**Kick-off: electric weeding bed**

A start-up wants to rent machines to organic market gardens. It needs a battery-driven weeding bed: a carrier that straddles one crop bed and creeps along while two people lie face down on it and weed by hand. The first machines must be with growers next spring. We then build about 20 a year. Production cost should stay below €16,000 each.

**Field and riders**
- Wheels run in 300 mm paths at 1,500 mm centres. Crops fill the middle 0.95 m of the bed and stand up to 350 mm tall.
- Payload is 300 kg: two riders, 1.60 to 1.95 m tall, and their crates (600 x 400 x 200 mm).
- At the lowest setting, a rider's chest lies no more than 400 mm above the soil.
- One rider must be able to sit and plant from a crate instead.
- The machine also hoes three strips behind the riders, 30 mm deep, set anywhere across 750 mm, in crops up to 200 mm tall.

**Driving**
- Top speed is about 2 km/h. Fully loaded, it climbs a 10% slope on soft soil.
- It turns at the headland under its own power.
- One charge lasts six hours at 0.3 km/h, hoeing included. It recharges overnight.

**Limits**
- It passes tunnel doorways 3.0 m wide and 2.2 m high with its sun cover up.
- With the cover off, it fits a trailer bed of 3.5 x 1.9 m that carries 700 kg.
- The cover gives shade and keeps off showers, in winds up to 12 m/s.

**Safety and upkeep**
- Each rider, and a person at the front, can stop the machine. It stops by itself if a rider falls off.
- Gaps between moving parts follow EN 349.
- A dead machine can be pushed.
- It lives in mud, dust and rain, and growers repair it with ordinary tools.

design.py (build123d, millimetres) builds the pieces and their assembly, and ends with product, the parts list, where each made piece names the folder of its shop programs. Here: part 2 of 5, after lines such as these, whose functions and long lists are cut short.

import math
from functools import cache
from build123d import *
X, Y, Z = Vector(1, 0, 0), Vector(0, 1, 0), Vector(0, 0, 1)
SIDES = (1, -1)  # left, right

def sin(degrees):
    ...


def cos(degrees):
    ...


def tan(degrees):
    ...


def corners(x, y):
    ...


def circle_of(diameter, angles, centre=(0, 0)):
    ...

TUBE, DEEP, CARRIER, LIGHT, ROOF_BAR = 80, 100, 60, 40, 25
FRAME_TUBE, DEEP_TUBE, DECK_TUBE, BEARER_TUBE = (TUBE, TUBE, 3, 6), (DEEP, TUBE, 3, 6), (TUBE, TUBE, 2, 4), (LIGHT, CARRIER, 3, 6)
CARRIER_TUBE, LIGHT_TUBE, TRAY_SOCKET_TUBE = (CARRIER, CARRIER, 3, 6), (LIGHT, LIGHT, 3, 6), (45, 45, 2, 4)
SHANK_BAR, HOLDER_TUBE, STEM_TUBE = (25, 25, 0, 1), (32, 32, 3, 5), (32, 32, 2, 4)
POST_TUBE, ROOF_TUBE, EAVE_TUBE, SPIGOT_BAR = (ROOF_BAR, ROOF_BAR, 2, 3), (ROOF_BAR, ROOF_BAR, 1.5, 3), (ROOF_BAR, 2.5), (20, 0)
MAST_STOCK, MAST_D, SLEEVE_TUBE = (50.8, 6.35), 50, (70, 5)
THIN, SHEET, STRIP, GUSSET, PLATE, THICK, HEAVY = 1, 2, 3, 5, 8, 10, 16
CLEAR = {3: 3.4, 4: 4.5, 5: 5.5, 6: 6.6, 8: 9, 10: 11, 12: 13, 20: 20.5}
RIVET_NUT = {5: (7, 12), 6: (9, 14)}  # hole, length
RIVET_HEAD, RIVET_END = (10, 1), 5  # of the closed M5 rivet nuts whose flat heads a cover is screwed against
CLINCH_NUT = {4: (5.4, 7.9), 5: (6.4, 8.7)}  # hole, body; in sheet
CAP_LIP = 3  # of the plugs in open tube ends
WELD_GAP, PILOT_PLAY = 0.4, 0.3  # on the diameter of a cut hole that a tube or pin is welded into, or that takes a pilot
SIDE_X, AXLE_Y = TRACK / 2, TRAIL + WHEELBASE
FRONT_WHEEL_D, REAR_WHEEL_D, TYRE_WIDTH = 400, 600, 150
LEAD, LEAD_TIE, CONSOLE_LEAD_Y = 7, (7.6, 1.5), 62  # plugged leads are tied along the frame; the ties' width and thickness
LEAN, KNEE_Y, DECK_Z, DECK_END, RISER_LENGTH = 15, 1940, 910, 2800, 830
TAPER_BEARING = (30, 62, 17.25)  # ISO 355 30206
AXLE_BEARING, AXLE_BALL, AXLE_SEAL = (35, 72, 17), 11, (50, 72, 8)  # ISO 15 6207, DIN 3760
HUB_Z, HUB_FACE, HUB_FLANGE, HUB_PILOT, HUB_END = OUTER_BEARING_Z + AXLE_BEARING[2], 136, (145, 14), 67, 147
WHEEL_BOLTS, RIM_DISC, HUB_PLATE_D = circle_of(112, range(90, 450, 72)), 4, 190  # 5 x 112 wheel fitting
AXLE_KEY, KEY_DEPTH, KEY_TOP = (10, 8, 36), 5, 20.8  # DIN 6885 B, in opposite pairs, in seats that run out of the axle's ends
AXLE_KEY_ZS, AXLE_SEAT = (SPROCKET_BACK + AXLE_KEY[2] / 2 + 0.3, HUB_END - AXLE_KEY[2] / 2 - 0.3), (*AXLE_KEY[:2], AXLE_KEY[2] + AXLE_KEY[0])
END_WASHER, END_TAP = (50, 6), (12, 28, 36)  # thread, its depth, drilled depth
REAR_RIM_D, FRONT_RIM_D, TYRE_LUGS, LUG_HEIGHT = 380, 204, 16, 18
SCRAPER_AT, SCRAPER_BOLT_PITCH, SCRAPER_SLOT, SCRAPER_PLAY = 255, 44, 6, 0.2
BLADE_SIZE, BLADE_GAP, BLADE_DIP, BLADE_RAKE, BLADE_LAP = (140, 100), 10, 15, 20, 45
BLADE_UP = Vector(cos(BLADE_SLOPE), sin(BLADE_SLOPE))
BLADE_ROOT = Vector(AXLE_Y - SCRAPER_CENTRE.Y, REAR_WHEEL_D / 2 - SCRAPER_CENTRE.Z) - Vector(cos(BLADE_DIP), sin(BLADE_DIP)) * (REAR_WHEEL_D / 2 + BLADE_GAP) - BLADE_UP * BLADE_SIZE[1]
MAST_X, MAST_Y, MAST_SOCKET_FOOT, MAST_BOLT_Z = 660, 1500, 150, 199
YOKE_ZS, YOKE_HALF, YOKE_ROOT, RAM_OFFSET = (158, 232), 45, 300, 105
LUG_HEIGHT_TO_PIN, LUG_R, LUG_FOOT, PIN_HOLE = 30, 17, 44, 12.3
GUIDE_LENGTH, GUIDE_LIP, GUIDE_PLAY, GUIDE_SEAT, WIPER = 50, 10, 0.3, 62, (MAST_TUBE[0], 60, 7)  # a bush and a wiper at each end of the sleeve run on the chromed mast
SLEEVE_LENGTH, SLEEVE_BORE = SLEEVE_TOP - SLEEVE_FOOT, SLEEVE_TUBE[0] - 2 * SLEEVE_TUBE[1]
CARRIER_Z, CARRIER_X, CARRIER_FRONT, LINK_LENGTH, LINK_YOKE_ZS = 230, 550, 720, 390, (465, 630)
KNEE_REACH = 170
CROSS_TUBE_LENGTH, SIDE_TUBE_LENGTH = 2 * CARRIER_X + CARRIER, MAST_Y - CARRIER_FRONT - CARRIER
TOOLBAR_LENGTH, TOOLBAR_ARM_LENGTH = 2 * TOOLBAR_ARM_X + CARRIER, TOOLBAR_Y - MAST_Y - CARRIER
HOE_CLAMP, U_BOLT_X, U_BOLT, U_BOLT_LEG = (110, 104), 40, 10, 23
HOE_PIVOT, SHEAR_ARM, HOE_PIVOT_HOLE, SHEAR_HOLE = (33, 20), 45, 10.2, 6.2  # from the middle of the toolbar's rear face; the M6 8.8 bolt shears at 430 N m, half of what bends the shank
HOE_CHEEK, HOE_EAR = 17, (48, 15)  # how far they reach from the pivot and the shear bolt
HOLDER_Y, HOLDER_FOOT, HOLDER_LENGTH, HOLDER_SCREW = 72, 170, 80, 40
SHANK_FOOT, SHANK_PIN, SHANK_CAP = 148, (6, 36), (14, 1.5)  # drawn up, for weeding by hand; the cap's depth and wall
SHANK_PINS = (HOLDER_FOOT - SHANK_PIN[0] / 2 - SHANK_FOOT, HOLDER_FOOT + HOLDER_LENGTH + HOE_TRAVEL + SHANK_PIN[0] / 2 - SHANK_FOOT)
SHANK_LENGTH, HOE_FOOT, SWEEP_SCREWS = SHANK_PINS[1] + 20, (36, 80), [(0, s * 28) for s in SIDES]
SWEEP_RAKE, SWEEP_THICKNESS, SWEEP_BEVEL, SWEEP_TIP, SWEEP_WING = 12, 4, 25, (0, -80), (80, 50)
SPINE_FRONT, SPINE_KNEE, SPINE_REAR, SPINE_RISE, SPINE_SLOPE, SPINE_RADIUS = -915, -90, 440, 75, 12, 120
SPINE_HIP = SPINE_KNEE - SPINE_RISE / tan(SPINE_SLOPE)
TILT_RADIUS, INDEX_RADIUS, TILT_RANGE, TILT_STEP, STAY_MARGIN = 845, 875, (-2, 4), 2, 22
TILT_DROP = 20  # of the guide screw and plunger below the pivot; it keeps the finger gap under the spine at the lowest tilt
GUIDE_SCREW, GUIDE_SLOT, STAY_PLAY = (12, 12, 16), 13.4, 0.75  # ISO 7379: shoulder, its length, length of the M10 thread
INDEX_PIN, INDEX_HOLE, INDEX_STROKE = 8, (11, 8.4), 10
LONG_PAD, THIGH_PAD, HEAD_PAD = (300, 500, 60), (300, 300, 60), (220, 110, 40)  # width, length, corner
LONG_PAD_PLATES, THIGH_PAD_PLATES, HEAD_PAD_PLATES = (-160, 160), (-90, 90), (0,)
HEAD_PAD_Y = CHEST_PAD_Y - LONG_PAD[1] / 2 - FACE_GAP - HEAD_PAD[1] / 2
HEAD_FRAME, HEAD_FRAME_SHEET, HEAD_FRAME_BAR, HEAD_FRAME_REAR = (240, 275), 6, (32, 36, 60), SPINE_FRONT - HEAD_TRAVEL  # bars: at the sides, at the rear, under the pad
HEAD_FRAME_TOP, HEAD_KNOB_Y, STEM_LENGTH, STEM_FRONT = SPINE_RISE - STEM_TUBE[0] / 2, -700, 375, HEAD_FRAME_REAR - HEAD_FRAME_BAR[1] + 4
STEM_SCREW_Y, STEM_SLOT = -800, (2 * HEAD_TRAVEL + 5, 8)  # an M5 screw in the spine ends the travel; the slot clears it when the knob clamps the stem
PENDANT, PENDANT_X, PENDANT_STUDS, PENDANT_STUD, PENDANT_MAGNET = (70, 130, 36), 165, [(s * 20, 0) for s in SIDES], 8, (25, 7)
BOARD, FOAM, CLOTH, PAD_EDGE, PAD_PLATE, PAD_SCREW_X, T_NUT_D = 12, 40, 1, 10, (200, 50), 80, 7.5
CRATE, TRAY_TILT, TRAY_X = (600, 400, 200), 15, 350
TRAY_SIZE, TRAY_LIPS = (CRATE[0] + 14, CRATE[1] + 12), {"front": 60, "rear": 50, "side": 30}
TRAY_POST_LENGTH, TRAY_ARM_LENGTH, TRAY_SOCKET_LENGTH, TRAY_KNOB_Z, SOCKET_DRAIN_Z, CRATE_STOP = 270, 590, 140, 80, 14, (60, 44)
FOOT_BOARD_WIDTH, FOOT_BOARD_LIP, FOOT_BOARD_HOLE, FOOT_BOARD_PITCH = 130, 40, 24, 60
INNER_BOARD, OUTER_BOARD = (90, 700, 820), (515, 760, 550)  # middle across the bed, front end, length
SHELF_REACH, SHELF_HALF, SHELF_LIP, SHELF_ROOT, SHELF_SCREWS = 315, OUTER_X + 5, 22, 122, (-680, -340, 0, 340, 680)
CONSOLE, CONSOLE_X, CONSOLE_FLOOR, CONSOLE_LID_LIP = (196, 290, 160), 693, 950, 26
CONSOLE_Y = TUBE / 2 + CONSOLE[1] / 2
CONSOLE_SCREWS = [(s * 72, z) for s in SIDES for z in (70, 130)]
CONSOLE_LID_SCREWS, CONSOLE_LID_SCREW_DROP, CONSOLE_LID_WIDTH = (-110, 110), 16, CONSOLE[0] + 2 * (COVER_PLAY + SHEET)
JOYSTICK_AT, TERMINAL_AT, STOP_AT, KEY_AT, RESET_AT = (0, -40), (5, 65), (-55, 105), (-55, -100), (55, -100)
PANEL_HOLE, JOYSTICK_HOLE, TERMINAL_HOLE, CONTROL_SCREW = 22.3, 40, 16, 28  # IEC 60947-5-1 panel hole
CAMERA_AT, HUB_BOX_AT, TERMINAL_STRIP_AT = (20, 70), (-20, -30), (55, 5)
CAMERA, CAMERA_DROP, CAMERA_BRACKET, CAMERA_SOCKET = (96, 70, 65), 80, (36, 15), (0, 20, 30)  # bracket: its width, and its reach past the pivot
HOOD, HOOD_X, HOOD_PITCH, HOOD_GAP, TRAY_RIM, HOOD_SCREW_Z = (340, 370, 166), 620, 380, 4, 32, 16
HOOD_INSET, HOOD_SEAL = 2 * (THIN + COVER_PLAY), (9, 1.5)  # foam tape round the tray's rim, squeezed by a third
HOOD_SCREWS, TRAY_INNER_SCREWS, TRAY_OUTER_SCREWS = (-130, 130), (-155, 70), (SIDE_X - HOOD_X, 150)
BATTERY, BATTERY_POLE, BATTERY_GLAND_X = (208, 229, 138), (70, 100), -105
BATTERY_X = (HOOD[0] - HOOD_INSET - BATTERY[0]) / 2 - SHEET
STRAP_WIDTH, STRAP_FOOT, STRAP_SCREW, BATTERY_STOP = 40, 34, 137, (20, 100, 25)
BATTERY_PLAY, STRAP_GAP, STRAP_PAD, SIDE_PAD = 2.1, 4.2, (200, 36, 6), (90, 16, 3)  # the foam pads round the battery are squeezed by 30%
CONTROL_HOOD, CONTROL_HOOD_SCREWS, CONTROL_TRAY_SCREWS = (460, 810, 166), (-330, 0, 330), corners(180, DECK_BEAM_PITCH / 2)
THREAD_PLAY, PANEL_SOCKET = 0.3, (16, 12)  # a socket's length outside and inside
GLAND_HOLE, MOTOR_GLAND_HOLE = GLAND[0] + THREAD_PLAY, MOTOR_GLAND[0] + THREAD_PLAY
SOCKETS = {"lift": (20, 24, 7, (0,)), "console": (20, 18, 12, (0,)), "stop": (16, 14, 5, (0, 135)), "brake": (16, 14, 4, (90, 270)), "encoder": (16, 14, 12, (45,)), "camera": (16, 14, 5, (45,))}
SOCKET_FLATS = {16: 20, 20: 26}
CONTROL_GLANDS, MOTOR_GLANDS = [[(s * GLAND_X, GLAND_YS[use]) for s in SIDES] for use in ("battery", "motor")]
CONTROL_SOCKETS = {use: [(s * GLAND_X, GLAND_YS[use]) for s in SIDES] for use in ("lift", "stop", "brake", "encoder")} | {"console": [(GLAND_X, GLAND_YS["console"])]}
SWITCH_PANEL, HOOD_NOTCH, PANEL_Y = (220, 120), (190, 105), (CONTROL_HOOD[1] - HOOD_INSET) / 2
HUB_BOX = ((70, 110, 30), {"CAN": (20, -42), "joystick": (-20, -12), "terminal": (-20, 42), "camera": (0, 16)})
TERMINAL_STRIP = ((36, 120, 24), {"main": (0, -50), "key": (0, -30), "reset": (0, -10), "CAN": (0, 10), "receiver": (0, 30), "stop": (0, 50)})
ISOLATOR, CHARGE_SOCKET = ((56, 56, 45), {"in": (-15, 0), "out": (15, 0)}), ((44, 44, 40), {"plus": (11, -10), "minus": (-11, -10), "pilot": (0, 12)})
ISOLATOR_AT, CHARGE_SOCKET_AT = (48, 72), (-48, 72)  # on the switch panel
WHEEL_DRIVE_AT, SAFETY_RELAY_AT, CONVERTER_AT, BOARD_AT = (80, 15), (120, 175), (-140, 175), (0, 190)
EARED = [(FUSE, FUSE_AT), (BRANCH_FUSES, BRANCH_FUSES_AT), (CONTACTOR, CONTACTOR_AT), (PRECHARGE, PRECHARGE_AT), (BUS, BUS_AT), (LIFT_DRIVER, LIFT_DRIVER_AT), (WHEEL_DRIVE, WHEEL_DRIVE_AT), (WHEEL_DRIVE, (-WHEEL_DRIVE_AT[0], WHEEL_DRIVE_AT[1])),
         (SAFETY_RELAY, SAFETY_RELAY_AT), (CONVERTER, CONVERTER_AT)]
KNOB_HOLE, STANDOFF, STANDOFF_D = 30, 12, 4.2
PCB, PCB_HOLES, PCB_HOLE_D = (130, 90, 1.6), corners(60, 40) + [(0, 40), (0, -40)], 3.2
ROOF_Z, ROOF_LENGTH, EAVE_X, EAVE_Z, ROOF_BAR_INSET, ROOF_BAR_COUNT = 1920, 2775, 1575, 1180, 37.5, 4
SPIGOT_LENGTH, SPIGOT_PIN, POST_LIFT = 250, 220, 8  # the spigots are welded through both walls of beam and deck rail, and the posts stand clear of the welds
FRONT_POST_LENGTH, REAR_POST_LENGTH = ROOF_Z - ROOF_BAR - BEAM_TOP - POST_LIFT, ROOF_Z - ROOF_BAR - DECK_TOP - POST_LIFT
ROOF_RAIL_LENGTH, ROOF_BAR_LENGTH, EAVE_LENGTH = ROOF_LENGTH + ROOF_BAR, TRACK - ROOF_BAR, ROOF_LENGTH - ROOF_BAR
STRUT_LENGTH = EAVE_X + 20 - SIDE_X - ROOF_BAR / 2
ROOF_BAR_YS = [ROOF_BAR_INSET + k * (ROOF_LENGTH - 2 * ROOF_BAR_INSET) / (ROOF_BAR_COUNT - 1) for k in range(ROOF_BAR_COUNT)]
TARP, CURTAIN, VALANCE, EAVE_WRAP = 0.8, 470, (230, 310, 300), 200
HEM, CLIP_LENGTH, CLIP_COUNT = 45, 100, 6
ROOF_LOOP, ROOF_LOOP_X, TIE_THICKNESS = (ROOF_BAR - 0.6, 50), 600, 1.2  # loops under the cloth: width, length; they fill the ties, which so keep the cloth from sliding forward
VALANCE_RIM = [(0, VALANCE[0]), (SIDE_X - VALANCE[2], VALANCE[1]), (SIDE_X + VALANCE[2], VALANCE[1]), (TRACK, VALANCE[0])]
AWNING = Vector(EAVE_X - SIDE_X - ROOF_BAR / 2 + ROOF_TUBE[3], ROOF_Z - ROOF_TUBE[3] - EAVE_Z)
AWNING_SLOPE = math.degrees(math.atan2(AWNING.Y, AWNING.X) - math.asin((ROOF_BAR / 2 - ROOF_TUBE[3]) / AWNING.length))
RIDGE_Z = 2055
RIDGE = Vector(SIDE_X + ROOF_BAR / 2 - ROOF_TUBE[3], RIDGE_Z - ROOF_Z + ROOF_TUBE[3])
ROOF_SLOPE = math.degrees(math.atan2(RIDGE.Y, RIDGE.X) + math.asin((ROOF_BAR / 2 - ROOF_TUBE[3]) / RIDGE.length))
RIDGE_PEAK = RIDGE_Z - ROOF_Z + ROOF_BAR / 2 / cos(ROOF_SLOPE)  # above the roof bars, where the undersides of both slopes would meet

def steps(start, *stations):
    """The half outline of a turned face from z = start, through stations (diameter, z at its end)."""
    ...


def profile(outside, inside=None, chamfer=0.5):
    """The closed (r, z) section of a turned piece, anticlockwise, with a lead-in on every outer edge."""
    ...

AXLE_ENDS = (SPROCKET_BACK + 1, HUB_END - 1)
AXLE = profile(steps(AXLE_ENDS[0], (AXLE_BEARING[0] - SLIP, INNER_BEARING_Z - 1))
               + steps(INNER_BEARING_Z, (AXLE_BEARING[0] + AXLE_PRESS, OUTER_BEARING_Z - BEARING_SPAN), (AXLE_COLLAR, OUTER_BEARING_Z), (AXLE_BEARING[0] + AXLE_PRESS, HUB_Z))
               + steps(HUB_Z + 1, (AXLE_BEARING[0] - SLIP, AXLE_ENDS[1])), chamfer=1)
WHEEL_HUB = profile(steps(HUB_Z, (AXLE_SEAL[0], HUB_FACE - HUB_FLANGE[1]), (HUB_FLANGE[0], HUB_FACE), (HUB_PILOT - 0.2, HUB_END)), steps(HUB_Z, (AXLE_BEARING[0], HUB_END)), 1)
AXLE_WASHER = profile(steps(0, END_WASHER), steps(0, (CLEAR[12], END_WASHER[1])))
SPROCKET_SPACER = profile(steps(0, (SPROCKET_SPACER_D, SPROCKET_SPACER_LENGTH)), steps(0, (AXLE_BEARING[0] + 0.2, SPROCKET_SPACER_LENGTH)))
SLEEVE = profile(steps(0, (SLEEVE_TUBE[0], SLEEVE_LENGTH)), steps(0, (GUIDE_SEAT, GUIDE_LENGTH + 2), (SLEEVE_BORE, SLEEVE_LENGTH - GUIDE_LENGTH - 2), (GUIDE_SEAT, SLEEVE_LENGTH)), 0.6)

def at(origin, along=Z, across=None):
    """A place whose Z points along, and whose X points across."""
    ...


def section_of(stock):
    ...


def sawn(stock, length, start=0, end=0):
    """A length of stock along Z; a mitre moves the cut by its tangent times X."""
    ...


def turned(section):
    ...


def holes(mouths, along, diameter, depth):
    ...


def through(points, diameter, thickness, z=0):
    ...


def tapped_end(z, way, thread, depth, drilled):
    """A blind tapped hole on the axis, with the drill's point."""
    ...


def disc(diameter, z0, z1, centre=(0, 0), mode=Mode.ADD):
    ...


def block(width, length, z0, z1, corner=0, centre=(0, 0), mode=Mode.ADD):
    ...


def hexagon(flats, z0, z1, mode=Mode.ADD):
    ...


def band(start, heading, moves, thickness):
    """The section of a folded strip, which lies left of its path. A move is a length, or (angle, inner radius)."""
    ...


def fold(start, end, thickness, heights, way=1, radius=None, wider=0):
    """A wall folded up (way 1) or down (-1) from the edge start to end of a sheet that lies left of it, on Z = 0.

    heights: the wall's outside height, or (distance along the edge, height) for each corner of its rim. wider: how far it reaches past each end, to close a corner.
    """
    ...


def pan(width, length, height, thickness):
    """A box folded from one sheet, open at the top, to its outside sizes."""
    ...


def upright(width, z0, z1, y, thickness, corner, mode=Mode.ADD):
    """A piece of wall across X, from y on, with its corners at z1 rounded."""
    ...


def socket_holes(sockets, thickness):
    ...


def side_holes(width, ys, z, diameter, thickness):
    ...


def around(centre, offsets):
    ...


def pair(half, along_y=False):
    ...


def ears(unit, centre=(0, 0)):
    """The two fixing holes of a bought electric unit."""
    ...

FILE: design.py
def keyseat(key, z, floor, way=Y):
    """A round-ended seat along Z, open toward way."""
    with BuildSketch(Plane(way * floor + Z * z, x_dir=Z, z_dir=way)) as seat:
        SlotOverall(key[2], key[0])
    extrude(seat.sketch, key[1], mode=Mode.SUBTRACT)


@cache
def make_axle():
    with BuildPart() as axle:
        turned(AXLE)
        tapped_end(AXLE_ENDS[0], 1, *END_TAP)
        tapped_end(AXLE_ENDS[1], -1, *END_TAP)
        for z in AXLE_KEY_ZS:
            for s in SIDES:
                keyseat(AXLE_SEAT, z, AXLE_BEARING[0] / 2 - KEY_DEPTH, s * Y)
    return axle.part


@cache
def make_wheel_hub():
    with BuildPart() as hub:
        turned(WHEEL_HUB)
        block(2 * KEY_TOP, AXLE_KEY[0], HUB_Z, HUB_END, mode=Mode.SUBTRACT)
        through([(y, -x) for x, y in WHEEL_BOLTS], 12, HUB_FLANGE[1], HUB_FACE - HUB_FLANGE[1])
    return hub.part


@cache
def make_hub_plate():
    with BuildPart() as plate:
        disc(HUB_PLATE_D, 0, PLATE)
        through([(0, 0)], HUB_PILOT + WELD_GAP, PLATE)
        through(WHEEL_BOLTS, CLEAR[12], PLATE)
    return plate.part


@cache
def make_axle_washer():
    with BuildPart() as washer:
        turned(AXLE_WASHER)
    return washer.part


@cache
def make_sprocket_spacer():
    with BuildPart() as spacer:
        turned(SPROCKET_SPACER)
    return spacer.part


@cache
def make_scraper_arm():
    """About the middle of its two bolts, X to the rear; one lies on each side of the riser. The upper bolt's slot sets the blade's gap."""
    with BuildPart() as arm:
        with BuildSketch():
            heel, toe, tail, tail_under = BLADE_ROOT + BLADE_UP * 6, BLADE_ROOT + BLADE_UP * BLADE_LAP, (-135, -15), (-118, -48)
            with BuildLine():
                ThreePointArc(toe, (10, 46), tail)
                Line(tail, tail_under)
                ThreePointArc(tail_under, (10, -44), heel)
                Line(heel, toe)
            make_face()
            upper, lower = circle_of(SCRAPER_BOLT_PITCH, (90 - LEAN, 270 - LEAN))
            with Locations(upper):
                SlotCenterToCenter(SCRAPER_SLOT, CLEAR[10], rotation=-LEAN, mode=Mode.SUBTRACT)
            with Locations(lower):
                Circle(CLEAR[10] / 2, mode=Mode.SUBTRACT)
        extrude(amount=GUSSET, dir=Z)
    return arm.part


@cache
def make_scraper_blade():
    with BuildPart() as blade:
        block(*BLADE_SIZE, 0, GUSSET, corner=12, centre=(0, BLADE_SIZE[1] / 2))
    return blade.part


# Carrier and hoes


@cache
def make_cross_tube():
    with BuildPart() as tube:
        sawn(CARRIER_TUBE, CROSS_TUBE_LENGTH)
    return tube.part


@cache
def make_side_tube():
    with BuildPart() as tube:
        sawn(CARRIER_TUBE, SIDE_TUBE_LENGTH)
    return tube.part


@cache
def make_toolbar():
    with BuildPart() as bar:
        sawn(CARRIER_TUBE, TOOLBAR_LENGTH)
    return bar.part


@cache
def make_toolbar_arm():
    with BuildPart() as arm:
        sawn(BEARER_TUBE, TOOLBAR_ARM_LENGTH)
    return arm.part


def foot_board(length):
    """A trough from its front end, with a heel stop; its holes give grip and let the soil through."""
    with BuildPart() as board:
        x, rear = FOOT_BOARD_WIDTH / 2 - 2 * SHEET, length - 2 * SHEET
        side = [(0, FOOT_BOARD_LIP / 2), (FOOT_BOARD_LIP, FOOT_BOARD_LIP), (rear, FOOT_BOARD_LIP)]
        block(2 * x, rear, 0, SHEET, centre=(0, rear / 2))
        fold((x, 0), (x, rear), SHEET, side)
        fold((x, rear), (-x, rear), SHEET, FOOT_BOARD_LIP)
        fold((-x, rear), (-x, 0), SHEET, [(rear - along, height) for along, height in side[::-1]])
        rows = range(FOOT_BOARD_PITCH + FOOT_BOARD_HOLE, length - FOOT_BOARD_PITCH, FOOT_BOARD_PITCH)
        through([(s * FOOT_BOARD_PITCH / 2, y) for y in rows for s in SIDES], FOOT_BOARD_HOLE, SHEET)
    return board.part


@cache
def make_inner_foot_board():
    return foot_board(INNER_BOARD[2])


@cache
def make_outer_foot_board():
    return foot_board(OUTER_BOARD[2])


@cache
def make_carrier_link():
    with BuildPart() as link:
        sawn(CARRIER_TUBE, LINK_LENGTH)
    return link.part


@cache
def make_knee_plate():
    """Shuts the rear cross tube, and ties the side tube to the link."""
    with BuildPart() as knee:
        edge, land = CARRIER / 2, CARRIER / 2 - 12
        with BuildSketch() as outline:
            Polygon((edge, -edge), (edge, KNEE_REACH), (-land, KNEE_REACH), (-KNEE_REACH, land), (-KNEE_REACH, -edge), align=None)
            fillet(outline.vertices(), CARRIER_TUBE[3])
        extrude(amount=GUSSET)
    return knee.part


@cache
def make_link_yoke():
    with BuildPart() as yoke:
        reach = MAST_X - CARRIER_X
        block(reach + 2 * YOKE_HALF, 2 * YOKE_HALF, 0, PLATE, corner=20, centre=(-reach / 2, 0))
        through([(0, 0)], SLEEVE_TUBE[0] + WELD_GAP, PLATE)
        block(CARRIER + WELD_GAP, CARRIER + WELD_GAP, 0, PLATE, corner=CARRIER_TUBE[3], centre=(-reach, 0), mode=Mode.SUBTRACT)
    return yoke.part


@cache
def make_sleeve():
    """Bored at both ends for the bushes; the tube between them stands clear of the mast."""
    with BuildPart() as sleeve:
        turned(SLEEVE)
        holes([(0, -SLEEVE_TUBE[0], z) for z in (GUIDE_LENGTH / 2, SLEEVE_LENGTH - GUIDE_LENGTH / 2)], Y, 5, 2 * SLEEVE_TUBE[0])
    return sleeve.part


@cache
def make_ram_yoke():
    with BuildPart() as yoke:
        rear = RAM_OFFSET + LUG_FOOT / 2 + 10
        block(2 * YOKE_HALF + 6, rear + YOKE_HALF + 3, 0, THICK, corner=24, centre=(0, (rear - YOKE_HALF - 3) / 2))
        through([(0, 0)], SLEEVE_TUBE[0] + WELD_GAP, THICK)
    return yoke.part


@cache
def make_tilt_lug():
    """About the stay's guide screw, X to the rear; it saddles the carrier's front tube, and holds the index plunger in its nose."""
    with BuildPart() as lug:
        face, top, nose, plunger = CARRIER_FRONT - CARRIER / 2 - MAST_Y + TILT_RADIUS, TILT_DROP - LUG_HEIGHT_TO_PIN, 17, TILT_RADIUS - INDEX_RADIUS
        with BuildSketch():
            seat = CARRIER - 8
            Polygon((plunger, -nose), (0, -nose), (face - 12, top - seat), (face, top - seat), (face, top), (face + seat, top), (face + seat, top + 12), (face, nose), (plunger, nose), align=None)
            with Locations((plunger, 0)):
                Circle(nose)
        extrude(amount=HEAVY)
        through([(0, 0)], 10, HEAVY)
        through([(plunger, 0)], 16, HEAVY)
    return lug.part


U_BOLT_HOLES = corners(U_BOLT_X, (CARRIER + U_BOLT) / 2)


@cache
def make_hoe_clamp():
    """U-bolts draw it against the toolbar's rear face."""
    with BuildPart() as clamp:
        block(*HOE_CLAMP, 0, PLATE, corner=6)
        through(U_BOLT_HOLES, CLEAR[U_BOLT], PLATE)
    return clamp.part


def hoe_link(rear, front, margin, rounded):
    """A plate about the hoe's pivot, X to the front and Y down to the shear bolt's hole; rounded picks the rear (0) or front (-1) corners."""
    with BuildPart() as link:
        with BuildSketch() as outline:
            Polygon((-rear, -margin), (front, -margin), (front, SHEAR_ARM + 13), (-rear, SHEAR_ARM + 13), align=None)
            fillet(outline.vertices().group_by(Axis.X)[rounded], 12)
        extrude(amount=PLATE)
        through([(0, 0)], HOE_PIVOT_HOLE, PLATE)
        through([(0, SHEAR_ARM)], SHEAR_HOLE, PLATE)
    return link.part


@cache
def make_hoe_cheek():
    """Stands on the clamp."""
    return hoe_link(HOE_CHEEK, HOE_PIVOT[0] - PLATE, HOE_CHEEK, 0)


@cache
def make_hoe_ear():
    """Lies on the holder's side. A stone shears the lower bolt, and the hoe folds back about the upper."""
    return hoe_link(*HOE_EAR, HOE_EAR[1], -1)


@cache
def make_hoe_holder():
    with BuildPart() as holder:
        sawn(HOLDER_TUBE, HOLDER_LENGTH)
        holes([(-HOLDER_TUBE[0] / 2, 0, HOLDER_SCREW)], X, CLEAR[8], HOLDER_TUBE[2])
    return holder.part


@cache
def make_hoe_shank():
    with BuildPart() as shank:
        sawn(SHANK_BAR, SHANK_LENGTH, start=SWEEP_RAKE)
        holes([(-SHANK_BAR[0] / 2, 0, z) for z in SHANK_PINS], X, SHANK_PIN[0], SHANK_BAR[0])
    return shank.part


@cache
def make_hoe_foot():
    """Takes the sweep's two screws."""
    with BuildPart() as foot:
        block(*HOE_FOOT, 0, PLATE, corner=16)
        through(SWEEP_SCREWS, 8, PLATE)
    return foot.part


def sweep_blank():
    with BuildPart() as blank:
        with BuildSketch():
            half = [SWEEP_WING, (SWEEP_WING[0] - 22, SWEEP_WING[1] + 10), (22, HOE_FOOT[1] / 2 + 2)]
            Polygon(SWEEP_TIP, *half, *[(-x, y) for x, y in half[::-1]], align=None)
        extrude(amount=SWEEP_THICKNESS)
        through(SWEEP_SCREWS, CLEAR[8], SWEEP_THICKNESS)
    return blank.part


@cache
def make_hoe_sweep():
    """A duckfoot blade, bevelled on both leading edges."""
    with BuildPart() as sweep_blade:
        add(sweep_blank())
        for s in SIDES:
            edge = (Vector(s * SWEEP_WING[0], SWEEP_WING[1]) - Vector(SWEEP_TIP)).normalized()
            split(bisect_by=Plane(SWEEP_TIP, z_dir=Z * cos(SWEEP_BEVEL) + edge.cross(Z) * s * sin(SWEEP_BEVEL)), keep=Keep.BOTTOM)
    return sweep_blade.part


# Couches


@cache
def make_couch_spine():
    with BuildPart() as spine:
        with BuildLine() as path:
            FilletPolyline((0, SPINE_FRONT, SPINE_RISE), (0, SPINE_HIP, SPINE_RISE), (0, SPINE_KNEE, 0), (0, SPINE_REAR, 0), radius=SPINE_RADIUS)
        sweep(at((0, SPINE_FRONT, SPINE_RISE), Y, X) * section_of(LIGHT_TUBE), path.wire())
        holes([(-LIGHT / 2, 0, 0)], X, PIN_HOLE, LIGHT)
        holes([(0, HEAD_KNOB_Y, SPINE_RISE - LIGHT / 2)], Z, CLEAR[8], LIGHT_TUBE[2])
        holes([(LIGHT / 2, STEM_SCREW_Y, SPINE_RISE)], -X, 5, LIGHT_TUBE[2])
    return spine.part


@cache
def make_head_stem():
    """Slides in the spine's mouth."""
    with BuildPart() as stem:
        sawn(STEM_TUBE, STEM_LENGTH)
        with BuildSketch(Plane((STEM_TUBE[0] / 2, 0, STEM_SCREW_Y - STEM_FRONT), x_dir=Z, z_dir=X)):
            SlotOverall(*STEM_SLOT)
        extrude(amount=-STEM_TUBE[2], mode=Mode.SUBTRACT)
    return stem.part


@cache
def make_head_frame():
    """About the forehead pad. The worker looks down through its window; the pendant lies on its tongue."""
    with BuildPart() as frame:
        (width, length), (side, rear_bar, front_bar) = HEAD_FRAME, HEAD_FRAME_BAR
        rear = HEAD_FRAME_REAR - HEAD_PAD_Y
        front, tongue = rear - length, PENDANT_X + PENDANT[0] / 2
        with BuildSketch() as outline:
            Polygon((-width / 2, front), (tongue, front), (tongue, front + front_bar), (width / 2, front + front_bar), (width / 2, rear), (-width / 2, rear), align=None)
            fillet(outline.vertices(), 24)
            with Locations((0, front + front_bar)):
                RectangleRounded(width - 2 * side, length - rear_bar - front_bar, 30, align=(Align.CENTER, Align.MIN), mode=Mode.SUBTRACT)
        extrude(amount=HEAD_FRAME_SHEET)
        through(pair(PAD_SCREW_X), CLEAR[6], HEAD_FRAME_SHEET)
        through(around((PENDANT_X, 0), PENDANT_STUDS), PENDANT_STUD + 0.5, HEAD_FRAME_SHEET)
    return frame.part


@cache
def make_tilt_stay():
    """About the couch's pivot, X to the rear. The plunger sets the tilt in one of its holes; the slot guides it and ends the travel."""
    with BuildPart() as stay:
        top, bottom = SPINE_RISE - LIGHT / 2, -INDEX_RADIUS * sin(TILT_RANGE[1]) - TILT_DROP - STAY_MARGIN
        short = math.degrees((GUIDE_SLOT - GUIDE_SCREW[0]) / 4 / TILT_RADIUS)
        radius, level = math.hypot(TILT_RADIUS, TILT_DROP), 180 + math.degrees(math.atan2(TILT_DROP, TILT_RADIUS))
        with BuildSketch() as outline:
            with Locations((-(TILT_RADIUS + INDEX_RADIUS) / 2, (top + bottom) / 2)):
                Rectangle(INDEX_RADIUS - TILT_RADIUS + 2 * STAY_MARGIN, top - bottom)
            fillet(outline.vertices().group_by(Axis.Y)[0], 12)
            SlotArc(Edge.make_circle(radius, start_angle=level + TILT_RANGE[0] + short, end_angle=level + TILT_RANGE[1] - short), GUIDE_SLOT, mode=Mode.SUBTRACT)
            with Locations(*[Rot(0, 0, tilt) * Pos(-INDEX_RADIUS, -TILT_DROP) for tilt in range(TILT_RANGE[0], TILT_RANGE[1] + 1, TILT_STEP)]):
                SlotOverall(*INDEX_HOLE, mode=Mode.SUBTRACT)
        extrude(amount=PLATE)
    return stay.part


@cache
def make_pad_plate():
    with BuildPart() as plate:
        block(*PAD_PLATE, 0, GUSSET, corner=12)
        through(pair(PAD_SCREW_X), CLEAR[6], GUSSET)
    return plate.part


def pad_screws(plates):
    return [(s * PAD_SCREW_X, y) for y in plates for s in SIDES]


def pad_board(size, plates):
    with BuildPart() as board:
        block(*size[:2], 0, BOARD, corner=size[2])
        through(pad_screws(plates), T_NUT_D, BOARD)
    return board.part


def pad_foam(size):
    with BuildPart() as foam:
        block(*size[:2], 0, FOAM, corner=size[2])
    return foam.part


def cushion(size, bottom, cloth=0):
    """The pad's outside under or over its cloth."""
    with BuildPart() as shape:
        block(size[0] + 2 * cloth, size[1] + 2 * cloth, bottom, BOARD + FOAM + cloth, corner=size[2] + cloth)
        fillet(shape.edges().group_by(Axis.Z)[-1], PAD_EDGE + cloth)
    return shape.part


def pad_cover(size):
    with BuildPart() as cover:
        add(cushion(size, 0, CLOTH))
        add(cushion(size, -CLOTH), mode=Mode.SUBTRACT)
    return cover.part


@cache
def make_long_board():
    return pad_board(LONG_PAD, LONG_PAD_PLATES)


@cache
def make_thigh_board():
    return pad_board(THIGH_PAD, THIGH_PAD_PLATES)


@cache
def make_head_board():
    return pad_board(HEAD_PAD, HEAD_PAD_PLATES)


@cache
def make_long_foam():
    return pad_foam(LONG_PAD)


@cache
def make_thigh_foam():
    return pad_foam(THIGH_PAD)


@cache
def make_head_foam():
    return pad_foam(HEAD_PAD)


@cache
def make_long_cover():
    return pad_cover(LONG_PAD)


@cache
def make_thigh_cover():
    return pad_cover(THIGH_PAD)


@cache
def make_head_cover():
    return pad_cover(HEAD_PAD)


# Crate tray


@cache
def make_tray_socket():
    with BuildPart() as socket:
        sawn(TRAY_SOCKET_TUBE, TRAY_SOCKET_LENGTH)
        holes([(-TRAY_SOCKET_TUBE[0] / 2, 0, z) for z in (TRAY_KNOB_Z, SOCKET_DRAIN_Z)], X, CLEAR[8], TRAY_SOCKET_TUBE[2])
    return socket.part


@cache
def make_tray_post():
    with BuildPart() as post:
        sawn(LIGHT_TUBE, TRAY_POST_LENGTH, end=-TRAY_TILT)
    return post.part


@cache
def make_tray_arm():
    with BuildPart() as arm:
        sawn(LIGHT_TUBE, TRAY_ARM_LENGTH)
    return arm.part


@cache
def make_crate_tray():
    """The rear lip stands up and holds the crate; the others hang down and stiffen the tray."""
    with BuildPart() as tray:
        x, y = TRAY_SIZE[0] / 2 - 2 * SHEET, TRAY_SIZE[1] / 2 - 2 * SHEET
        block(2 * x, 2 * y, 0, SHEET)
        fold((-x, -y), (x, -y), SHEET, TRAY_LIPS["front"], -1)
        fold((x, y), (-x, y), SHEET, TRAY_LIPS["rear"])
        fold((x, -y), (x, y), SHEET, [(0, TRAY_LIPS["front"]), (2 * y, TRAY_LIPS["side"])], -1)
        fold((-x, y), (-x, -y), SHEET, [(0, TRAY_LIPS["side"]), (2 * y, TRAY_LIPS["front"])], -1)
    return tray.part


@cache
def make_crate_stop():
    """Keeps the crate from sliding off the tray's end"""
    with BuildPart() as stop:
        block(*CRATE_STOP, 0, SHEET, corner=8)
    return stop.part


# Shelf and console


@cache
def make_shelf():
    """Lies on the front beam; its ends are folded down as gussets over the beam's mouths."""
    with BuildPart() as shelf:
        x, front, rear = SHELF_HALF - 2 * STRIP, -SHELF_REACH + 2 * STRIP, TUBE / 2
        length = rear - front
        block(2 * x, length, 0, STRIP, centre=(0, (front + rear) / 2))
        fold((-x, front), (x, front), STRIP, SHELF_LIP, -1, wider=STRIP - 0.2)
        fold((x, front), (x, rear), STRIP, [(0, SHELF_LIP), (length - TUBE, SHELF_ROOT), (length, SHELF_ROOT)], -1)
        fold((-x, rear), (-x, front), STRIP, [(0, SHELF_ROOT), (TUBE, SHELF_ROOT), (length, SHELF_LIP)], -1)
        through([(x, 0) for x in SHELF_SCREWS], CLEAR[6], STRIP)
        for s in SIDES:
            block(ROOF_BAR + 7, ROOF_BAR + 7, 0, STRIP, corner=4, centre=(s * SIDE_X, 0), mode=Mode.SUBTRACT)
    return shelf.part


CONSOLE_SOCKETS = {"console": [(SIDE_X - CONSOLE_X, CONSOLE_LEAD_Y - CONSOLE_Y)], "camera": [(62, 126)]}
CONSOLE_UNIT_SCREWS = ears(HUB_BOX, HUB_BOX_AT) + ears(TERMINAL_STRIP, TERMINAL_STRIP_AT)
JOYSTICK_SCREWS, TERMINAL_SCREWS = pair(CONTROL_SCREW + 4), pair(CONTROL_SCREW, True)

PANEL_SCREWS = around(JOYSTICK_AT, JOYSTICK_SCREWS) + around(TERMINAL_AT, TERMINAL_SCREWS)


@cache
def make_console_box():
    with BuildPart() as box:
        x, front, rear = CONSOLE[0] / 2 - 2 * SHEET, GUSSET - CONSOLE[1] / 2, CONSOLE[1] / 2 - 2 * SHEET
        side, past = CONSOLE[2] - SHEET, SHEET - 0.2  # the sides leave room for the lid's bends
        block(2 * x, rear - front, 0, SHEET, centre=(0, (front + rear) / 2))
        fold((x, front), (x, rear), SHEET, [(0, side), (rear - front + past, side)])
        fold((x, rear), (-x, rear), SHEET, CONSOLE[2], wider=past)
        fold((-x, rear), (-x, front), SHEET, [(-past, side), (rear - front, side)])
        side_holes(CONSOLE[0], CONSOLE_LID_SCREWS, CONSOLE[2] + SHEET - CONSOLE_LID_SCREW_DROP, RIVET_NUT[5][0], SHEET)
        socket_holes(CONSOLE_SOCKETS, SHEET)
        through([CAMERA_AT], CLEAR[8], SHEET)
        through(CONSOLE_UNIT_SCREWS, CLINCH_NUT[4][0], SHEET)
    return box.part


@cache
def make_console_plate():
    """The console's front wall, welded to its floor and sides and screwed to the beam."""
    with BuildPart() as plate:
        block(CONSOLE[0], CONSOLE[2], 0, GUSSET, corner=SHEET, centre=(0, CONSOLE[2] / 2))
        through(CONSOLE_SCREWS, CLEAR[6], GUSSET)
    return plate.part


@cache
def make_console_lid():
    with BuildPart() as lid:
        x, y = CONSOLE_LID_WIDTH / 2 - 2 * SHEET, CONSOLE[1] / 2
        block(2 * x, 2 * y, 0, SHEET)
        fold((x, -y), (x, y), SHEET, CONSOLE_LID_LIP, -1)
        fold((-x, y), (-x, -y), SHEET, CONSOLE_LID_LIP, -1)
        side_holes(CONSOLE_LID_WIDTH, CONSOLE_LID_SCREWS, SHEET - CONSOLE_LID_SCREW_DROP, CLEAR[5], SHEET)
        through([STOP_AT, KEY_AT, RESET_AT], PANEL_HOLE, SHEET)
        through([JOYSTICK_AT], JOYSTICK_HOLE, SHEET)
        through([TERMINAL_AT], TERMINAL_HOLE, SHEET)
        through(PANEL_SCREWS, CLEAR[4], SHEET)
    return lid.part


@cache
def make_camera_bracket():
    """Drawn on its back. It pans about its bolt, and the camera tilts between its legs"""
    with BuildPart() as bracket:
        x, y = CAMERA[0] / 2 - STRIP, CAMERA_BRACKET[0] / 2
        block(2 * x, 2 * y, 0, STRIP)
        for s in SIDES:
            fold((s * x, -s * y), (s * x, s * y), STRIP, CAMERA_DROP + CAMERA_BRACKET[1])
        side_holes(CAMERA[0] + 2 * STRIP, [0], CAMERA_DROP, CLEAR[6], STRIP)
        through([(0, 0)], CLEAR[8], STRIP)
    return bracket.part


# Battery and control boxes

BATTERY_TRAY_SCREWS = [(x, s * y) for x, y in (TRAY_INNER_SCREWS, TRAY_OUTER_SCREWS) for s in SIDES]
BATTERY_GLANDS = around((BATTERY_GLAND_X, 0), pair(BATTERY_POLE[0], True))
UNIT_SCREWS = [hole for unit, centre in EARED for hole in ears(unit, centre)]
SWITCH_PANEL_SCREWS = ears(ISOLATOR, ISOLATOR_AT) + ears(CHARGE_SOCKET, CHARGE_SOCKET_AT)
STRAP_SCREWS = around((BATTERY_X, 0), pair(STRAP_SCREW, True))


@cache
def make_battery_tray():
    with BuildPart() as tray:
        pan(HOOD[0] - HOOD_INSET, HOOD[1] - HOOD_INSET, TRAY_RIM, SHEET)
        side_holes(HOOD[0] - HOOD_INSET, HOOD_SCREWS, HOOD_SCREW_Z, RIVET_NUT[5][0], SHEET)
        through(BATTERY_TRAY_SCREWS, CLEAR[6], SHEET)
        through(BATTERY_GLANDS, GLAND_HOLE, SHEET)
        through(STRAP_SCREWS, CLINCH_NUT[5][0], SHEET)
    return tray.part


@cache
def make_battery_strap():
    with BuildPart() as strap:
        half, leg = BATTERY[1] / 2 + BATTERY_PLAY, BATTERY[2] + STRAP_GAP - 3 * SHEET
        moves = [STRAP_FOOT, (90, SHEET), leg, (-90, SHEET), 2 * (half - SHEET), (-90, SHEET), leg, (90, SHEET), STRAP_FOOT]
        extrude(Plane.XZ.offset(STRAP_WIDTH / 2) * band((-half - 2 * SHEET - STRAP_FOOT, 0), (1, 0), moves, SHEET), STRAP_WIDTH, Y)
        through(pair(STRAP_SCREW), CLEAR[5], SHEET)
    return strap.part


@cache
def make_strap_pad():
    with BuildPart() as pad:
        block(*STRAP_PAD[:2], 0, STRAP_PAD[2], corner=2)
    return pad.part


@cache
def make_side_pad():
    with BuildPart() as pad:
        block(*SIDE_PAD[:2], 0, SIDE_PAD[2], corner=2)
    return pad.part


@cache
def make_battery_stop():
    """An angle that keeps the battery against the tray's outer wall."""
    with BuildPart() as stop:
        foot, length, height = BATTERY_STOP
        block(foot, length, 0, SHEET, centre=(-foot / 2 - 2 * SHEET, 0))
        fold((-2 * SHEET, -length / 2), (-2 * SHEET, length / 2), SHEET, height)
    return stop.part


@cache
def make_battery_hood():
    """Drawn on its back."""
    with BuildPart() as hood:
        pan(*HOOD, THIN)
        side_holes(HOOD[0], HOOD_SCREWS, HOOD[2] + HOOD_GAP - HOOD_SCREW_Z, CLEAR[5], THIN)
    return hood.part


@cache
def make_control_tray():
    with BuildPart() as tray:
        pan(CONTROL_HOOD[0] - HOOD_INSET, CONTROL_HOOD[1] - HOOD_INSET, TRAY_RIM, SHEET)
        side_holes(CONTROL_HOOD[0] - HOOD_INSET, CONTROL_HOOD_SCREWS, HOOD_SCREW_Z, RIVET_NUT[5][0], SHEET)
        through(CONTROL_TRAY_SCREWS, CLEAR[6], SHEET)
        through(CONTROL_GLANDS, GLAND_HOLE, SHEET)
        socket_holes(CONTROL_SOCKETS, SHEET)
        through(MOTOR_GLANDS, MOTOR_GLAND_HOLE, SHEET)
        upright(SWITCH_PANEL[0], TRAY_RIM, SWITCH_PANEL[1], PANEL_Y - SHEET, SHEET, 6)
        for centres, diameter in (((ISOLATOR_AT, CHARGE_SOCKET_AT), KNOB_HOLE), (SWITCH_PANEL_SCREWS, CLINCH_NUT[4][0])):
            holes([(x, PANEL_Y, z) for x, z in centres], -Y, diameter, SHEET)
        through(UNIT_SCREWS, CLINCH_NUT[4][0], SHEET)
        through(around(BOARD_AT, PCB_HOLES), STANDOFF_D, SHEET)
    return tray.part


@cache
def make_control_hood():
    """Drawn on its back."""
    with BuildPart() as hood:
        pan(*CONTROL_HOOD, THIN)
        side_holes(CONTROL_HOOD[0], CONTROL_HOOD_SCREWS, CONTROL_HOOD[2] + HOOD_GAP - HOOD_SCREW_Z, CLEAR[5], THIN)
        upright(HOOD_NOTCH[0], CONTROL_HOOD[2], CONTROL_HOOD[2] + HOOD_GAP - HOOD_NOTCH[1], -CONTROL_HOOD[1] / 2, THIN, 10, Mode.SUBTRACT)
    return hood.part


@cache
def make_vehicle_board():
    with BuildPart() as board:
        block(*PCB[:2], 0, PCB[2])
        through(PCB_HOLES, PCB_HOLE_D, PCB[2])
    return board.part


# Canopy


def pinned_post(stock, length, pin):
    with BuildPart() as post:
        sawn(stock, length)
        holes([(-stock[0] / 2, 0, pin)], X, CLEAR[8], stock[0])
    return post.part


@cache
def make_spigot():
    return pinned_post(SPIGOT_BAR, SPIGOT_LENGTH, SPIGOT_PIN)


@cache
def make_front_post():
    return pinned_post(POST_TUBE, FRONT_POST_LENGTH, SPIGOT_PIN - DEEP - POST_LIFT)


@cache
def make_rear_post():
    return pinned_post(POST_TUBE, REAR_POST_LENGTH, SPIGOT_PIN - TUBE - POST_LIFT)


@cache
def make_roof_rail():
    with BuildPart() as rail:
        sawn(ROOF_TUBE, ROOF_RAIL_LENGTH)
    return rail.part


@cache
def make_roof_bar():
    with BuildPart() as bar:
        sawn(ROOF_TUBE, ROOF_BAR_LENGTH)
    return bar.part


@cache
def make_awning_strut():
    with BuildPart() as strut:
        sawn(POST_TUBE, STRUT_LENGTH)
    return strut.part


@cache
def make_eave_bar():
    with BuildPart() as bar:
        sawn(EAVE_TUBE, EAVE_LENGTH)
    return bar.part


@cache
def make_ridge_bar():
    with BuildPart() as bar:
        sawn(EAVE_TUBE, ROOF_RAIL_LENGTH)
    return bar.part


@cache
def make_ridge_bracket():
    """Stands on a roof bar, and is drawn about the ridge bar, which lies in its seat."""
    with BuildPart() as bracket:
        with BuildSketch():
            Polygon((-35, ROOF_Z - RIDGE_Z), (35, ROOF_Z - RIDGE_Z), (18, 0), (-18, 0), align=None)
            Circle((ROOF_BAR + WELD_GAP) / 2, mode=Mode.SUBTRACT)
        extrude(amount=GUSSET)
    return bracket.part


def roof_loop():
    """Welded under the cloth, which falls toward +X. Its lower side lies on a roof bar, on Z = 0."""
    with BuildPart() as loop:
        width, length = ROOF_LOOP
        with BuildSketch(Plane.XZ):
            for inset, rise, mode in ((0, TARP / 2, Mode.ADD), (TARP, -TARP, Mode.SUBTRACT)):  # its upper side reaches into the cloth
                x = length / 2 - inset
                high, low = [RIDGE_PEAK + rise - (ROOF_LOOP_X + end) * tan(ROOF_SLOPE) for end in (-x, x)]
                Polygon((-x, inset), (x, inset), (x, low), (-x, high), align=None, mode=mode)
        extrude(amount=width / 2, both=True)
    return loop.part


@cache
def make_tarpaulin():
    """One cloth: curtain on the right, roof over the ridge, awning on the left with a hem round the eave bar, a valance in front, and loops underneath. Drawn taut"""
    with BuildPart() as tarp:
        corner, half, front = ROOF_TUBE[3], SIDE_X + ROOF_BAR / 2, ROOF_BAR / 2 + CAP_LIP
        pitch, slope = [math.sqrt(run.length ** 2 - (ROOF_BAR / 2 - corner) ** 2) for run in (RIDGE, AWNING)]
        moves = [CURTAIN - corner, (ROOF_SLOPE - 90, corner), pitch, (-2 * ROOF_SLOPE, ROOF_BAR / 2), pitch, (ROOF_SLOPE - AWNING_SLOPE, corner), slope, (-EAVE_WRAP, ROOF_BAR / 2)]
        extrude(Plane.XZ.offset(front) * band((-half, -CURTAIN), (0, 1), moves, TARP), ROOF_LENGTH + 2 * front, Y)
        peak = RIDGE_PEAK + TARP / 2
        edge = peak - SIDE_X * tan(ROOF_SLOPE)
        valance = [(x - SIDE_X, TARP - drop) for x, drop in VALANCE_RIM] + [(SIDE_X, edge), (0, peak), (-SIDE_X, edge)]
        extrude(Face(Wire.make_polygon([Vector(x, -front, z) for x, z in valance])), TARP, -Y)
        loop = roof_loop()
        add([Pos(s * ROOF_LOOP_X, y, 0) * Rot(0, 0, 90 - 90 * s) * loop for y in ROOF_BAR_YS for s in SIDES])
        with Locations(*[Pos(EAVE_X, y, EAVE_Z - ROOF_Z) * Rot(0, AWNING_SLOPE, 0) for y in (0, ROOF_LENGTH)]):
            Box(2 * ROOF_BAR, 2 * front + 2, 2 * ROOF_BAR, mode=Mode.SUBTRACT)  # room for the struts
    return tarp.part


@cache
def make_valance_hem():
    """A band of the same cloth along the valance's lower edge."""
    with BuildPart() as hem:
        with BuildSketch():
            Polygon(*[(x, -drop) for x, drop in VALANCE_RIM], *[(x, HEM - drop) for x, drop in VALANCE_RIM[::-1]], align=None)
        extrude(amount=TARP)
    return hem.part


# Standard parts

HEX = {6: (10, 4), 8: (13, 5.3), 10: (16, 6.4), 12: (18, 7.5), 20: (30, 12.5)}  # across flats, head
LOCK_NUT = {6: (5.2, 7), 8: (6.8, 9.2), 10: (8.4, 11.4), 12: (10.8, 14.4), 20: (18, 24)}  # steel, with the insert
CAP_HEAD = {4: (7, 3), 5: (8.5, 4), 6: (10, 5), 8: (13, 6), 10: (16, 8), 12: (18, 10)}  # head, key
BUTTON_HEAD = {3: (5.7, 1.65, 2), 4: (7.6, 2.2, 2.5), 5: (9.5, 2.75, 3), 6: (10.5, 3.3, 4), 8: (14, 4.4, 5)}  # head, its height, key
WASHER = {10: (10.5, 20, 2), 12: (13, 24, 2.5), 20: (21, 37, 3)}
WELD_NUT = {8: (14, 6.5), 12: (19, 10)}  # DIN 929: across flats, height


@cache
def make_hex_bolt(d, length):
    with BuildPart() as bolt:
        hexagon(HEX[d][0], 0, HEX[d][1])
        disc(d, -length, 0)
    return bolt.part


@cache
def make_lock_nut(d):
    with BuildPart() as nut:
        hexagon(HEX[d][0], 0, LOCK_NUT[d][0])
        disc(HEX[d][0] - 1.5, *LOCK_NUT[d])
        through([(0, 0)], d, LOCK_NUT[d][1])
    return nut.part


@cache
def make_cap_screw(d, length):
    with BuildPart() as screw:
        disc(CAP_HEAD[d][0], 0, d)
        disc(d, -length, 0)
        hexagon(CAP_HEAD[d][1], d / 2, d, Mode.SUBTRACT)
    return screw.part


@cache
def make_button_screw(d, length):
    head, height, key = BUTTON_HEAD[d]
    with BuildPart() as screw:
        turned([(0, -length), (d / 2, -length), (d / 2, 0), (head / 2, 0), (head / 2, height * 0.2), (head * 0.42, height * 0.65), (key * 0.7, height), (0, height)])
        hexagon(key, height * 0.35, height, Mode.SUBTRACT)
    return screw.part


@cache
def make_set_screw(d, length):
    with BuildPart() as screw:
        disc(d, -length, 0)
        hexagon(d / 2, -d / 2, 0, Mode.SUBTRACT)
    return screw.part


@cache
def make_ring(bore, outside, height):
    """A washer, standoff or bearing's inner ring."""
    with BuildPart() as ring:
        disc(outside, 0, height)
        through([(0, 0)], bore, height)
    return ring.part


@cache
def make_pin(d, length):
    with BuildPart() as pin:
        turned(profile(steps(0, (d, length)), chamfer=0.8))
    return pin.part


@cache
def make_key(size, square=False):
    with BuildPart() as key:
        with BuildSketch():
            Rectangle(size[2], size[0]) if square else SlotOverall(size[2], size[0])
        extrude(amount=size[1])
    return key.part


def race(bearing):
    """The diameter at which a ball bearing's inner ring ends."""
    return round(bearing[0] + 0.32 * (bearing[1] - bearing[0]), 1)


@cache
def make_outer_ring(bearing):
    """With its balls and seals, which stand back from the faces."""
    inner, outer, width = race(bearing) / 2 + 0.3, bearing[1] / 2, bearing[2]
    with BuildPart() as ring:
        land = outer - 0.3 * (outer - inner)
        turned([(inner, 0.6), (land, 0.6), (land, 0), (outer, 0), (outer, width), (land, width), (land, width - 0.6), (inner, width - 0.6)])
    return ring.part


def ball_track(diameter, mode):
    with Locations((0, 0, AXLE_BEARING[2] / 2)):
        Torus(sum(AXLE_BEARING[:2]) / 4, diameter / 2, mode=mode)


@cache
def make_axle_outer_ring():
    """Its balls are drawn as one ring"""
    with BuildPart() as ring:
        add(make_outer_ring(AXLE_BEARING))
        ball_track(AXLE_BALL, Mode.ADD)
    return ring.part


@cache
def make_axle_inner_ring():
    with BuildPart() as ring:
        add(make_ring(AXLE_BEARING[0], race(AXLE_BEARING), AXLE_BEARING[2]))
        ball_track(AXLE_BALL + 0.1, Mode.SUBTRACT)
    return ring.part


@cache
def make_taper_cone():
    with BuildPart() as cone:
        turned([(15, 0), (23, 0), (23, 1), (28.6, 2), (25, 16), (15, 16)])
    return cone.part


@cache
def make_taper_cup():
    with BuildPart() as cup:
        turned([(28.4, 3.25), (31, 3.25), (31, TAPER_BEARING[2]), (24.8, TAPER_BEARING[2])])
    return cup.part


@cache
def make_lip_seal(size):
    shaft, bore, width = size[0] / 2, size[1] / 2, size[2]
    with BuildPart() as seal:
        turned([(shaft + 1, 0), (bore, 0), (bore, width), (bore - 2, width), (bore - 2, 2), (shaft + 3, 2), (shaft + 2.5, width - 1), (shaft, width - 1), (shaft, width - 3)])
    return seal.part


@cache
def make_tube_cap(stock):
    """A ribbed plug for a tube's mouth."""
    with BuildPart() as cap:
        wall, depth = (stock[-1] if len(stock) == 2 else stock[2]) - 0.04, 9  # the ribs press on the tube
        if len(stock) == 2:
            disc(stock[0], 0, CAP_LIP)
            disc(stock[0] - 2 * wall, -depth, 0)
            disc(stock[0] - 2 * wall - 4, -depth, 0, mode=Mode.SUBTRACT)
        else:
            block(*stock[:2], 0, CAP_LIP, stock[3])
            block(stock[0] - 2 * wall, stock[1] - 2 * wall, -depth, 0, stock[3] - wall)
            block(stock[0] - 2 * wall - 4, stock[1] - 2 * wall - 4, -depth, 0, mode=Mode.SUBTRACT)
    return cap.part


@cache
def make_shank_cap():
    """Pushed over the bar's end."""
    (width, height, _, corner), (depth, wall) = SHANK_BAR, SHANK_CAP
    with BuildPart() as cap:
        block(width + 2 * wall, height + 2 * wall, -depth, wall, corner + wall)
        fillet(cap.edges().group_by(Axis.Z)[-1], wall)
        block(width - 0.08, height - 0.08, -depth, 0, corner, mode=Mode.SUBTRACT)
    return cap.part


@cache
def make_blind_grommet(hole):
    with BuildPart() as grommet:
        turned([(0, -STRIP - 2), *steps(-STRIP - 2, (hole + 2, -STRIP), (hole, 0), (hole + 6, 2)), (0, 2)])
    return grommet.part


@cache
def make_lead_tie(stock):
    """Round a tube, with up to three leads abreast on its +Y face."""
    (width, height, _, corner), (band_width, thickness) = stock, LEAD_TIE
    with BuildPart() as tie:
        for grow, mode in ((thickness, Mode.ADD), (0, Mode.SUBTRACT)):
            with BuildSketch() as outline:
                RectangleRounded(width + 2 * grow, height + 2 * grow, corner + grow)
                foot, top = width / 2 - corner, height / 2 + grow
                Polygon((-foot, top), (foot, top), (2 * LEAD, top + LEAD + 1), (-2 * LEAD, top + LEAD + 1), align=None)
            extrude(outline.sketch, band_width / 2, both=True, mode=mode)
    return tie.part


@cache
def make_u_bolt():
    """About the middle of the tube that it grips, with its legs along -Y."""
    with BuildPart() as bolt:
        half, tip = (CARRIER + U_BOLT) / 2, -CARRIER / 2 - U_BOLT_LEG
        with BuildLine() as path:
            FilletPolyline((0, tip, half), (0, half, half), (0, half, -half), (0, tip, -half), radius=U_BOLT)
        sweep(at((0, tip, half), Y, X) * section_of((U_BOLT, 0)), path.wire())
    return bolt.part


@cache
def make_wiper():
    rod, seat, width = WIPER[0] / 2, WIPER[1] / 2, WIPER[2]
    with BuildPart() as wiper:
        turned([(rod + 1, 0), (seat, 0), (seat, width), (rod + 2.5, width), (rod + 1, width + 3), (rod, width + 3), (rod, width + 1), (rod + 1, width - 2)])
    return wiper.part


@cache
def make_gland(size):
    thread, flats, bore, length = size
    with BuildPart() as gland:
        hexagon(flats, 0, 5)
        turned([(0, 5), (flats / 2 - 0.5, 5), (flats / 2 - 0.5, length - 6), (flats / 2 - 3, length), (0, length)])
        disc(thread, -9, 0)
        disc(bore, -9, length, mode=Mode.SUBTRACT)
    return gland.part


@cache
def make_panel_socket(use):
    """The contacts are drawn on one circle"""
    (thread, barrel, contacts, keyways), (outside, inside) = SOCKETS[use], PANEL_SOCKET
    with BuildPart() as socket:
        hexagon(SOCKET_FLATS[thread], 0, 4)
        disc(barrel, 4, outside)
        disc(thread, -9, 0)
        disc(thread - 4, -inside, -9)
        through(circle_of(barrel / 2, [k * 360 / contacts for k in range(contacts)]), barrel / (contacts + 6), 6, outside - 6)
        through(circle_of(barrel, keyways), 2.5, 8, outside - 8)
    return socket.part


@cache
def make_panel_nut(thread, flats):
    with BuildPart() as nut:
        hexagon(flats, 0, 5)
        through([(0, 0)], thread, 5)
    return nut.part


@cache
def make_clinch_nut(d):
    with BuildPart() as nut:
        turned(steps(-0.9, (CLINCH_NUT[d][0], 0), (CLINCH_NUT[d][1], 2)) + [(d / 2, 2), (d / 2, -0.9)])
    return nut.part


@cache
def make_rivet_nut(d, closed=False):
    """Flush in the wall, or closed and with a flat head. The bulge that is set behind the wall is left off"""
    hole, length = RIVET_NUT[d]
    with BuildPart() as nut:
        disc(hole + 0.04, -length - RIVET_END * closed, 0)
        if closed:
            disc(RIVET_HEAD[0], 0, RIVET_HEAD[1])
        disc(d, -length, 0, mode=Mode.SUBTRACT)
        disc(d + 0.2, 1 - d, RIVET_HEAD[1], mode=Mode.SUBTRACT)
    return nut.part


@cache
def make_hood_seal(hood, panel=None):
    """Round a tray's rim, and up over the edge of its switch panel."""
    width, length = hood[0] - HOOD_INSET, hood[1] - HOOD_INSET
    with BuildPart() as seal:
        block(width + 2 * HOOD_SEAL[1], length + 2 * HOOD_SEAL[1], TRAY_RIM - HOOD_SEAL[0], TRAY_RIM, corner=HOOD_SEAL[1])
        block(width, length, 0, TRAY_RIM, mode=Mode.SUBTRACT)
        if panel:
            for inset, mode in ((0, Mode.ADD), (HOOD_SEAL[0], Mode.SUBTRACT)):
                upright(panel[0] - 2 * inset, TRAY_RIM - HOOD_SEAL[0], panel[1] - inset, length / 2, HOOD_SEAL[1], 6, mode)
    return seal.part


@cache
def make_t_nut():
    with BuildPart() as nut:
        disc(19, 0, 1.5)
        disc(T_NUT_D, -9, 0)
        disc(6, -9, 1.5, mode=Mode.SUBTRACT)
    return nut.part


@cache
def make_shoulder_screw(size):
    shoulder, length, thread = size
    with BuildPart() as screw:
        turned(profile(steps(-length - thread, (10, -length), (shoulder, 0), (18, 9)), chamfer=0.2))
        hexagon(6, 4, 9, Mode.SUBTRACT)
    return screw.part


@cache
def make_index_body():
    with BuildPart() as body:
        disc(16, -HEAVY, 0)
        hexagon(19, 0, 8)
        disc(15, 8, 24)
        for bore, z0, z1 in ((INDEX_PIN + 0.1, -HEAVY, -6), (11.1, -6, 4 + INDEX_STROKE), (6.1, 4 + INDEX_STROKE, 24)):
            disc(bore, z0, z1, mode=Mode.SUBTRACT)
    return body.part


@cache
def make_index_pin():
    with BuildPart() as pin:
        turned(profile(steps(1 - HEAVY - INDEX_STROKE, (INDEX_PIN, -6), (11, 4), (6, 24), (18, 36), (31, 48))))
    return pin.part


@cache
def make_weld_nut(d):
    with BuildPart() as nut:
        hexagon(WELD_NUT[d][0], 0, WELD_NUT[d][1])
        through([(0, 0)], d, WELD_NUT[d][1])
    return nut.part


@cache
def make_plain_nut():
    with BuildPart() as nut:
        hexagon(HEX[8][0], 0, LOCK_NUT[8][0])
        through([(0, 0)], 8, LOCK_NUT[8][0])
    return nut.part


@cache
def make_star_nut():
    with BuildPart() as knob:
        turned(profile(steps(0, (20, 16), (50, 32)), chamfer=2))
        through(circle_of(62, range(0, 360, 60)), 20, 16, 16)
        disc(8, 0, 20, mode=Mode.SUBTRACT)
    return knob.part


@cache
def make_star_knob():
    """From the tip of its screw."""
    with BuildPart() as knob:
        disc(8, 0, 16)
        turned(profile(steps(16, (16, 28), (40, 41)), chamfer=2))
        through(circle_of(50, range(0, 360, 60)), 16, 13, 28)
    return knob.part


# Wheels


TYRE_SHAPE = ((0.32, 0.45), (0.44, 0.83), (0.57, 1), (0.7, 0.9), (0.81, 0.5))  # the wall: share of the height, share of the bulge
TREAD_SHAPE = ((0.89, 0.72), (0.945, 0.54), (0.98, 0.34), (1, 0.12))  # the tread: share of the height, share of the half width


def tyre_section(bead, bead_half, crown, half):
    """The solid section of a carcass from its bead's radius to its crown's."""
    height = crown - bead
    side = [(bead, bead_half), (bead + 18, bead_half), *[(bead + h * height, bead_half + w * (half - bead_half)) for h, w in TYRE_SHAPE], *[(bead + h * height, w * half) for h, w in TREAD_SHAPE]]
    with BuildSketch(Plane.XZ) as section:
        Polygon(*[(r, -z) for r, z in side], *side[::-1], align=None)
    return section.sketch


BEAD_HALF, RIM_SHEET, TYRE_WALL = 50, 3, 8


@cache
def make_rear_tyre():
    radius, bead = REAR_WHEEL_D / 2, REAR_RIM_D / 2
    with BuildPart() as lug:
        for z, turn, root, top in ((-3, 0, 34, 0.2), (30, 4.5, 36, 1.5), (58, 8, 48, 7), (TYRE_WIDTH / 2, 9.5, 52, 20)):
            with BuildSketch(Plane.XY.offset(z).rotated((0, 0, turn))):
                with Locations((radius - (root + top) / 2, 0)):
                    Rectangle(root - top, 21)
        loft(ruled=True)
    with BuildPart() as tyre:
        revolve(tyre_section(bead, BEAD_HALF, radius - LUG_HEIGHT, TYRE_WIDTH / 2 - 4), Axis.Z)
        add([Rot(0, 0, (k + half / 2) * 360 / TYRE_LUGS + 3) * (mirror(lug.part, Plane.XY, mode=Mode.PRIVATE) if half else lug.part) for k in range(TYRE_LUGS) for half in (0, 1)])
        revolve(tyre_section(bead - 1, BEAD_HALF - TYRE_WALL - 2, radius - LUG_HEIGHT - TYRE_WALL, TYRE_WIDTH / 2 - 4 - TYRE_WALL), Axis.Z, mode=Mode.SUBTRACT)
    return tyre.part
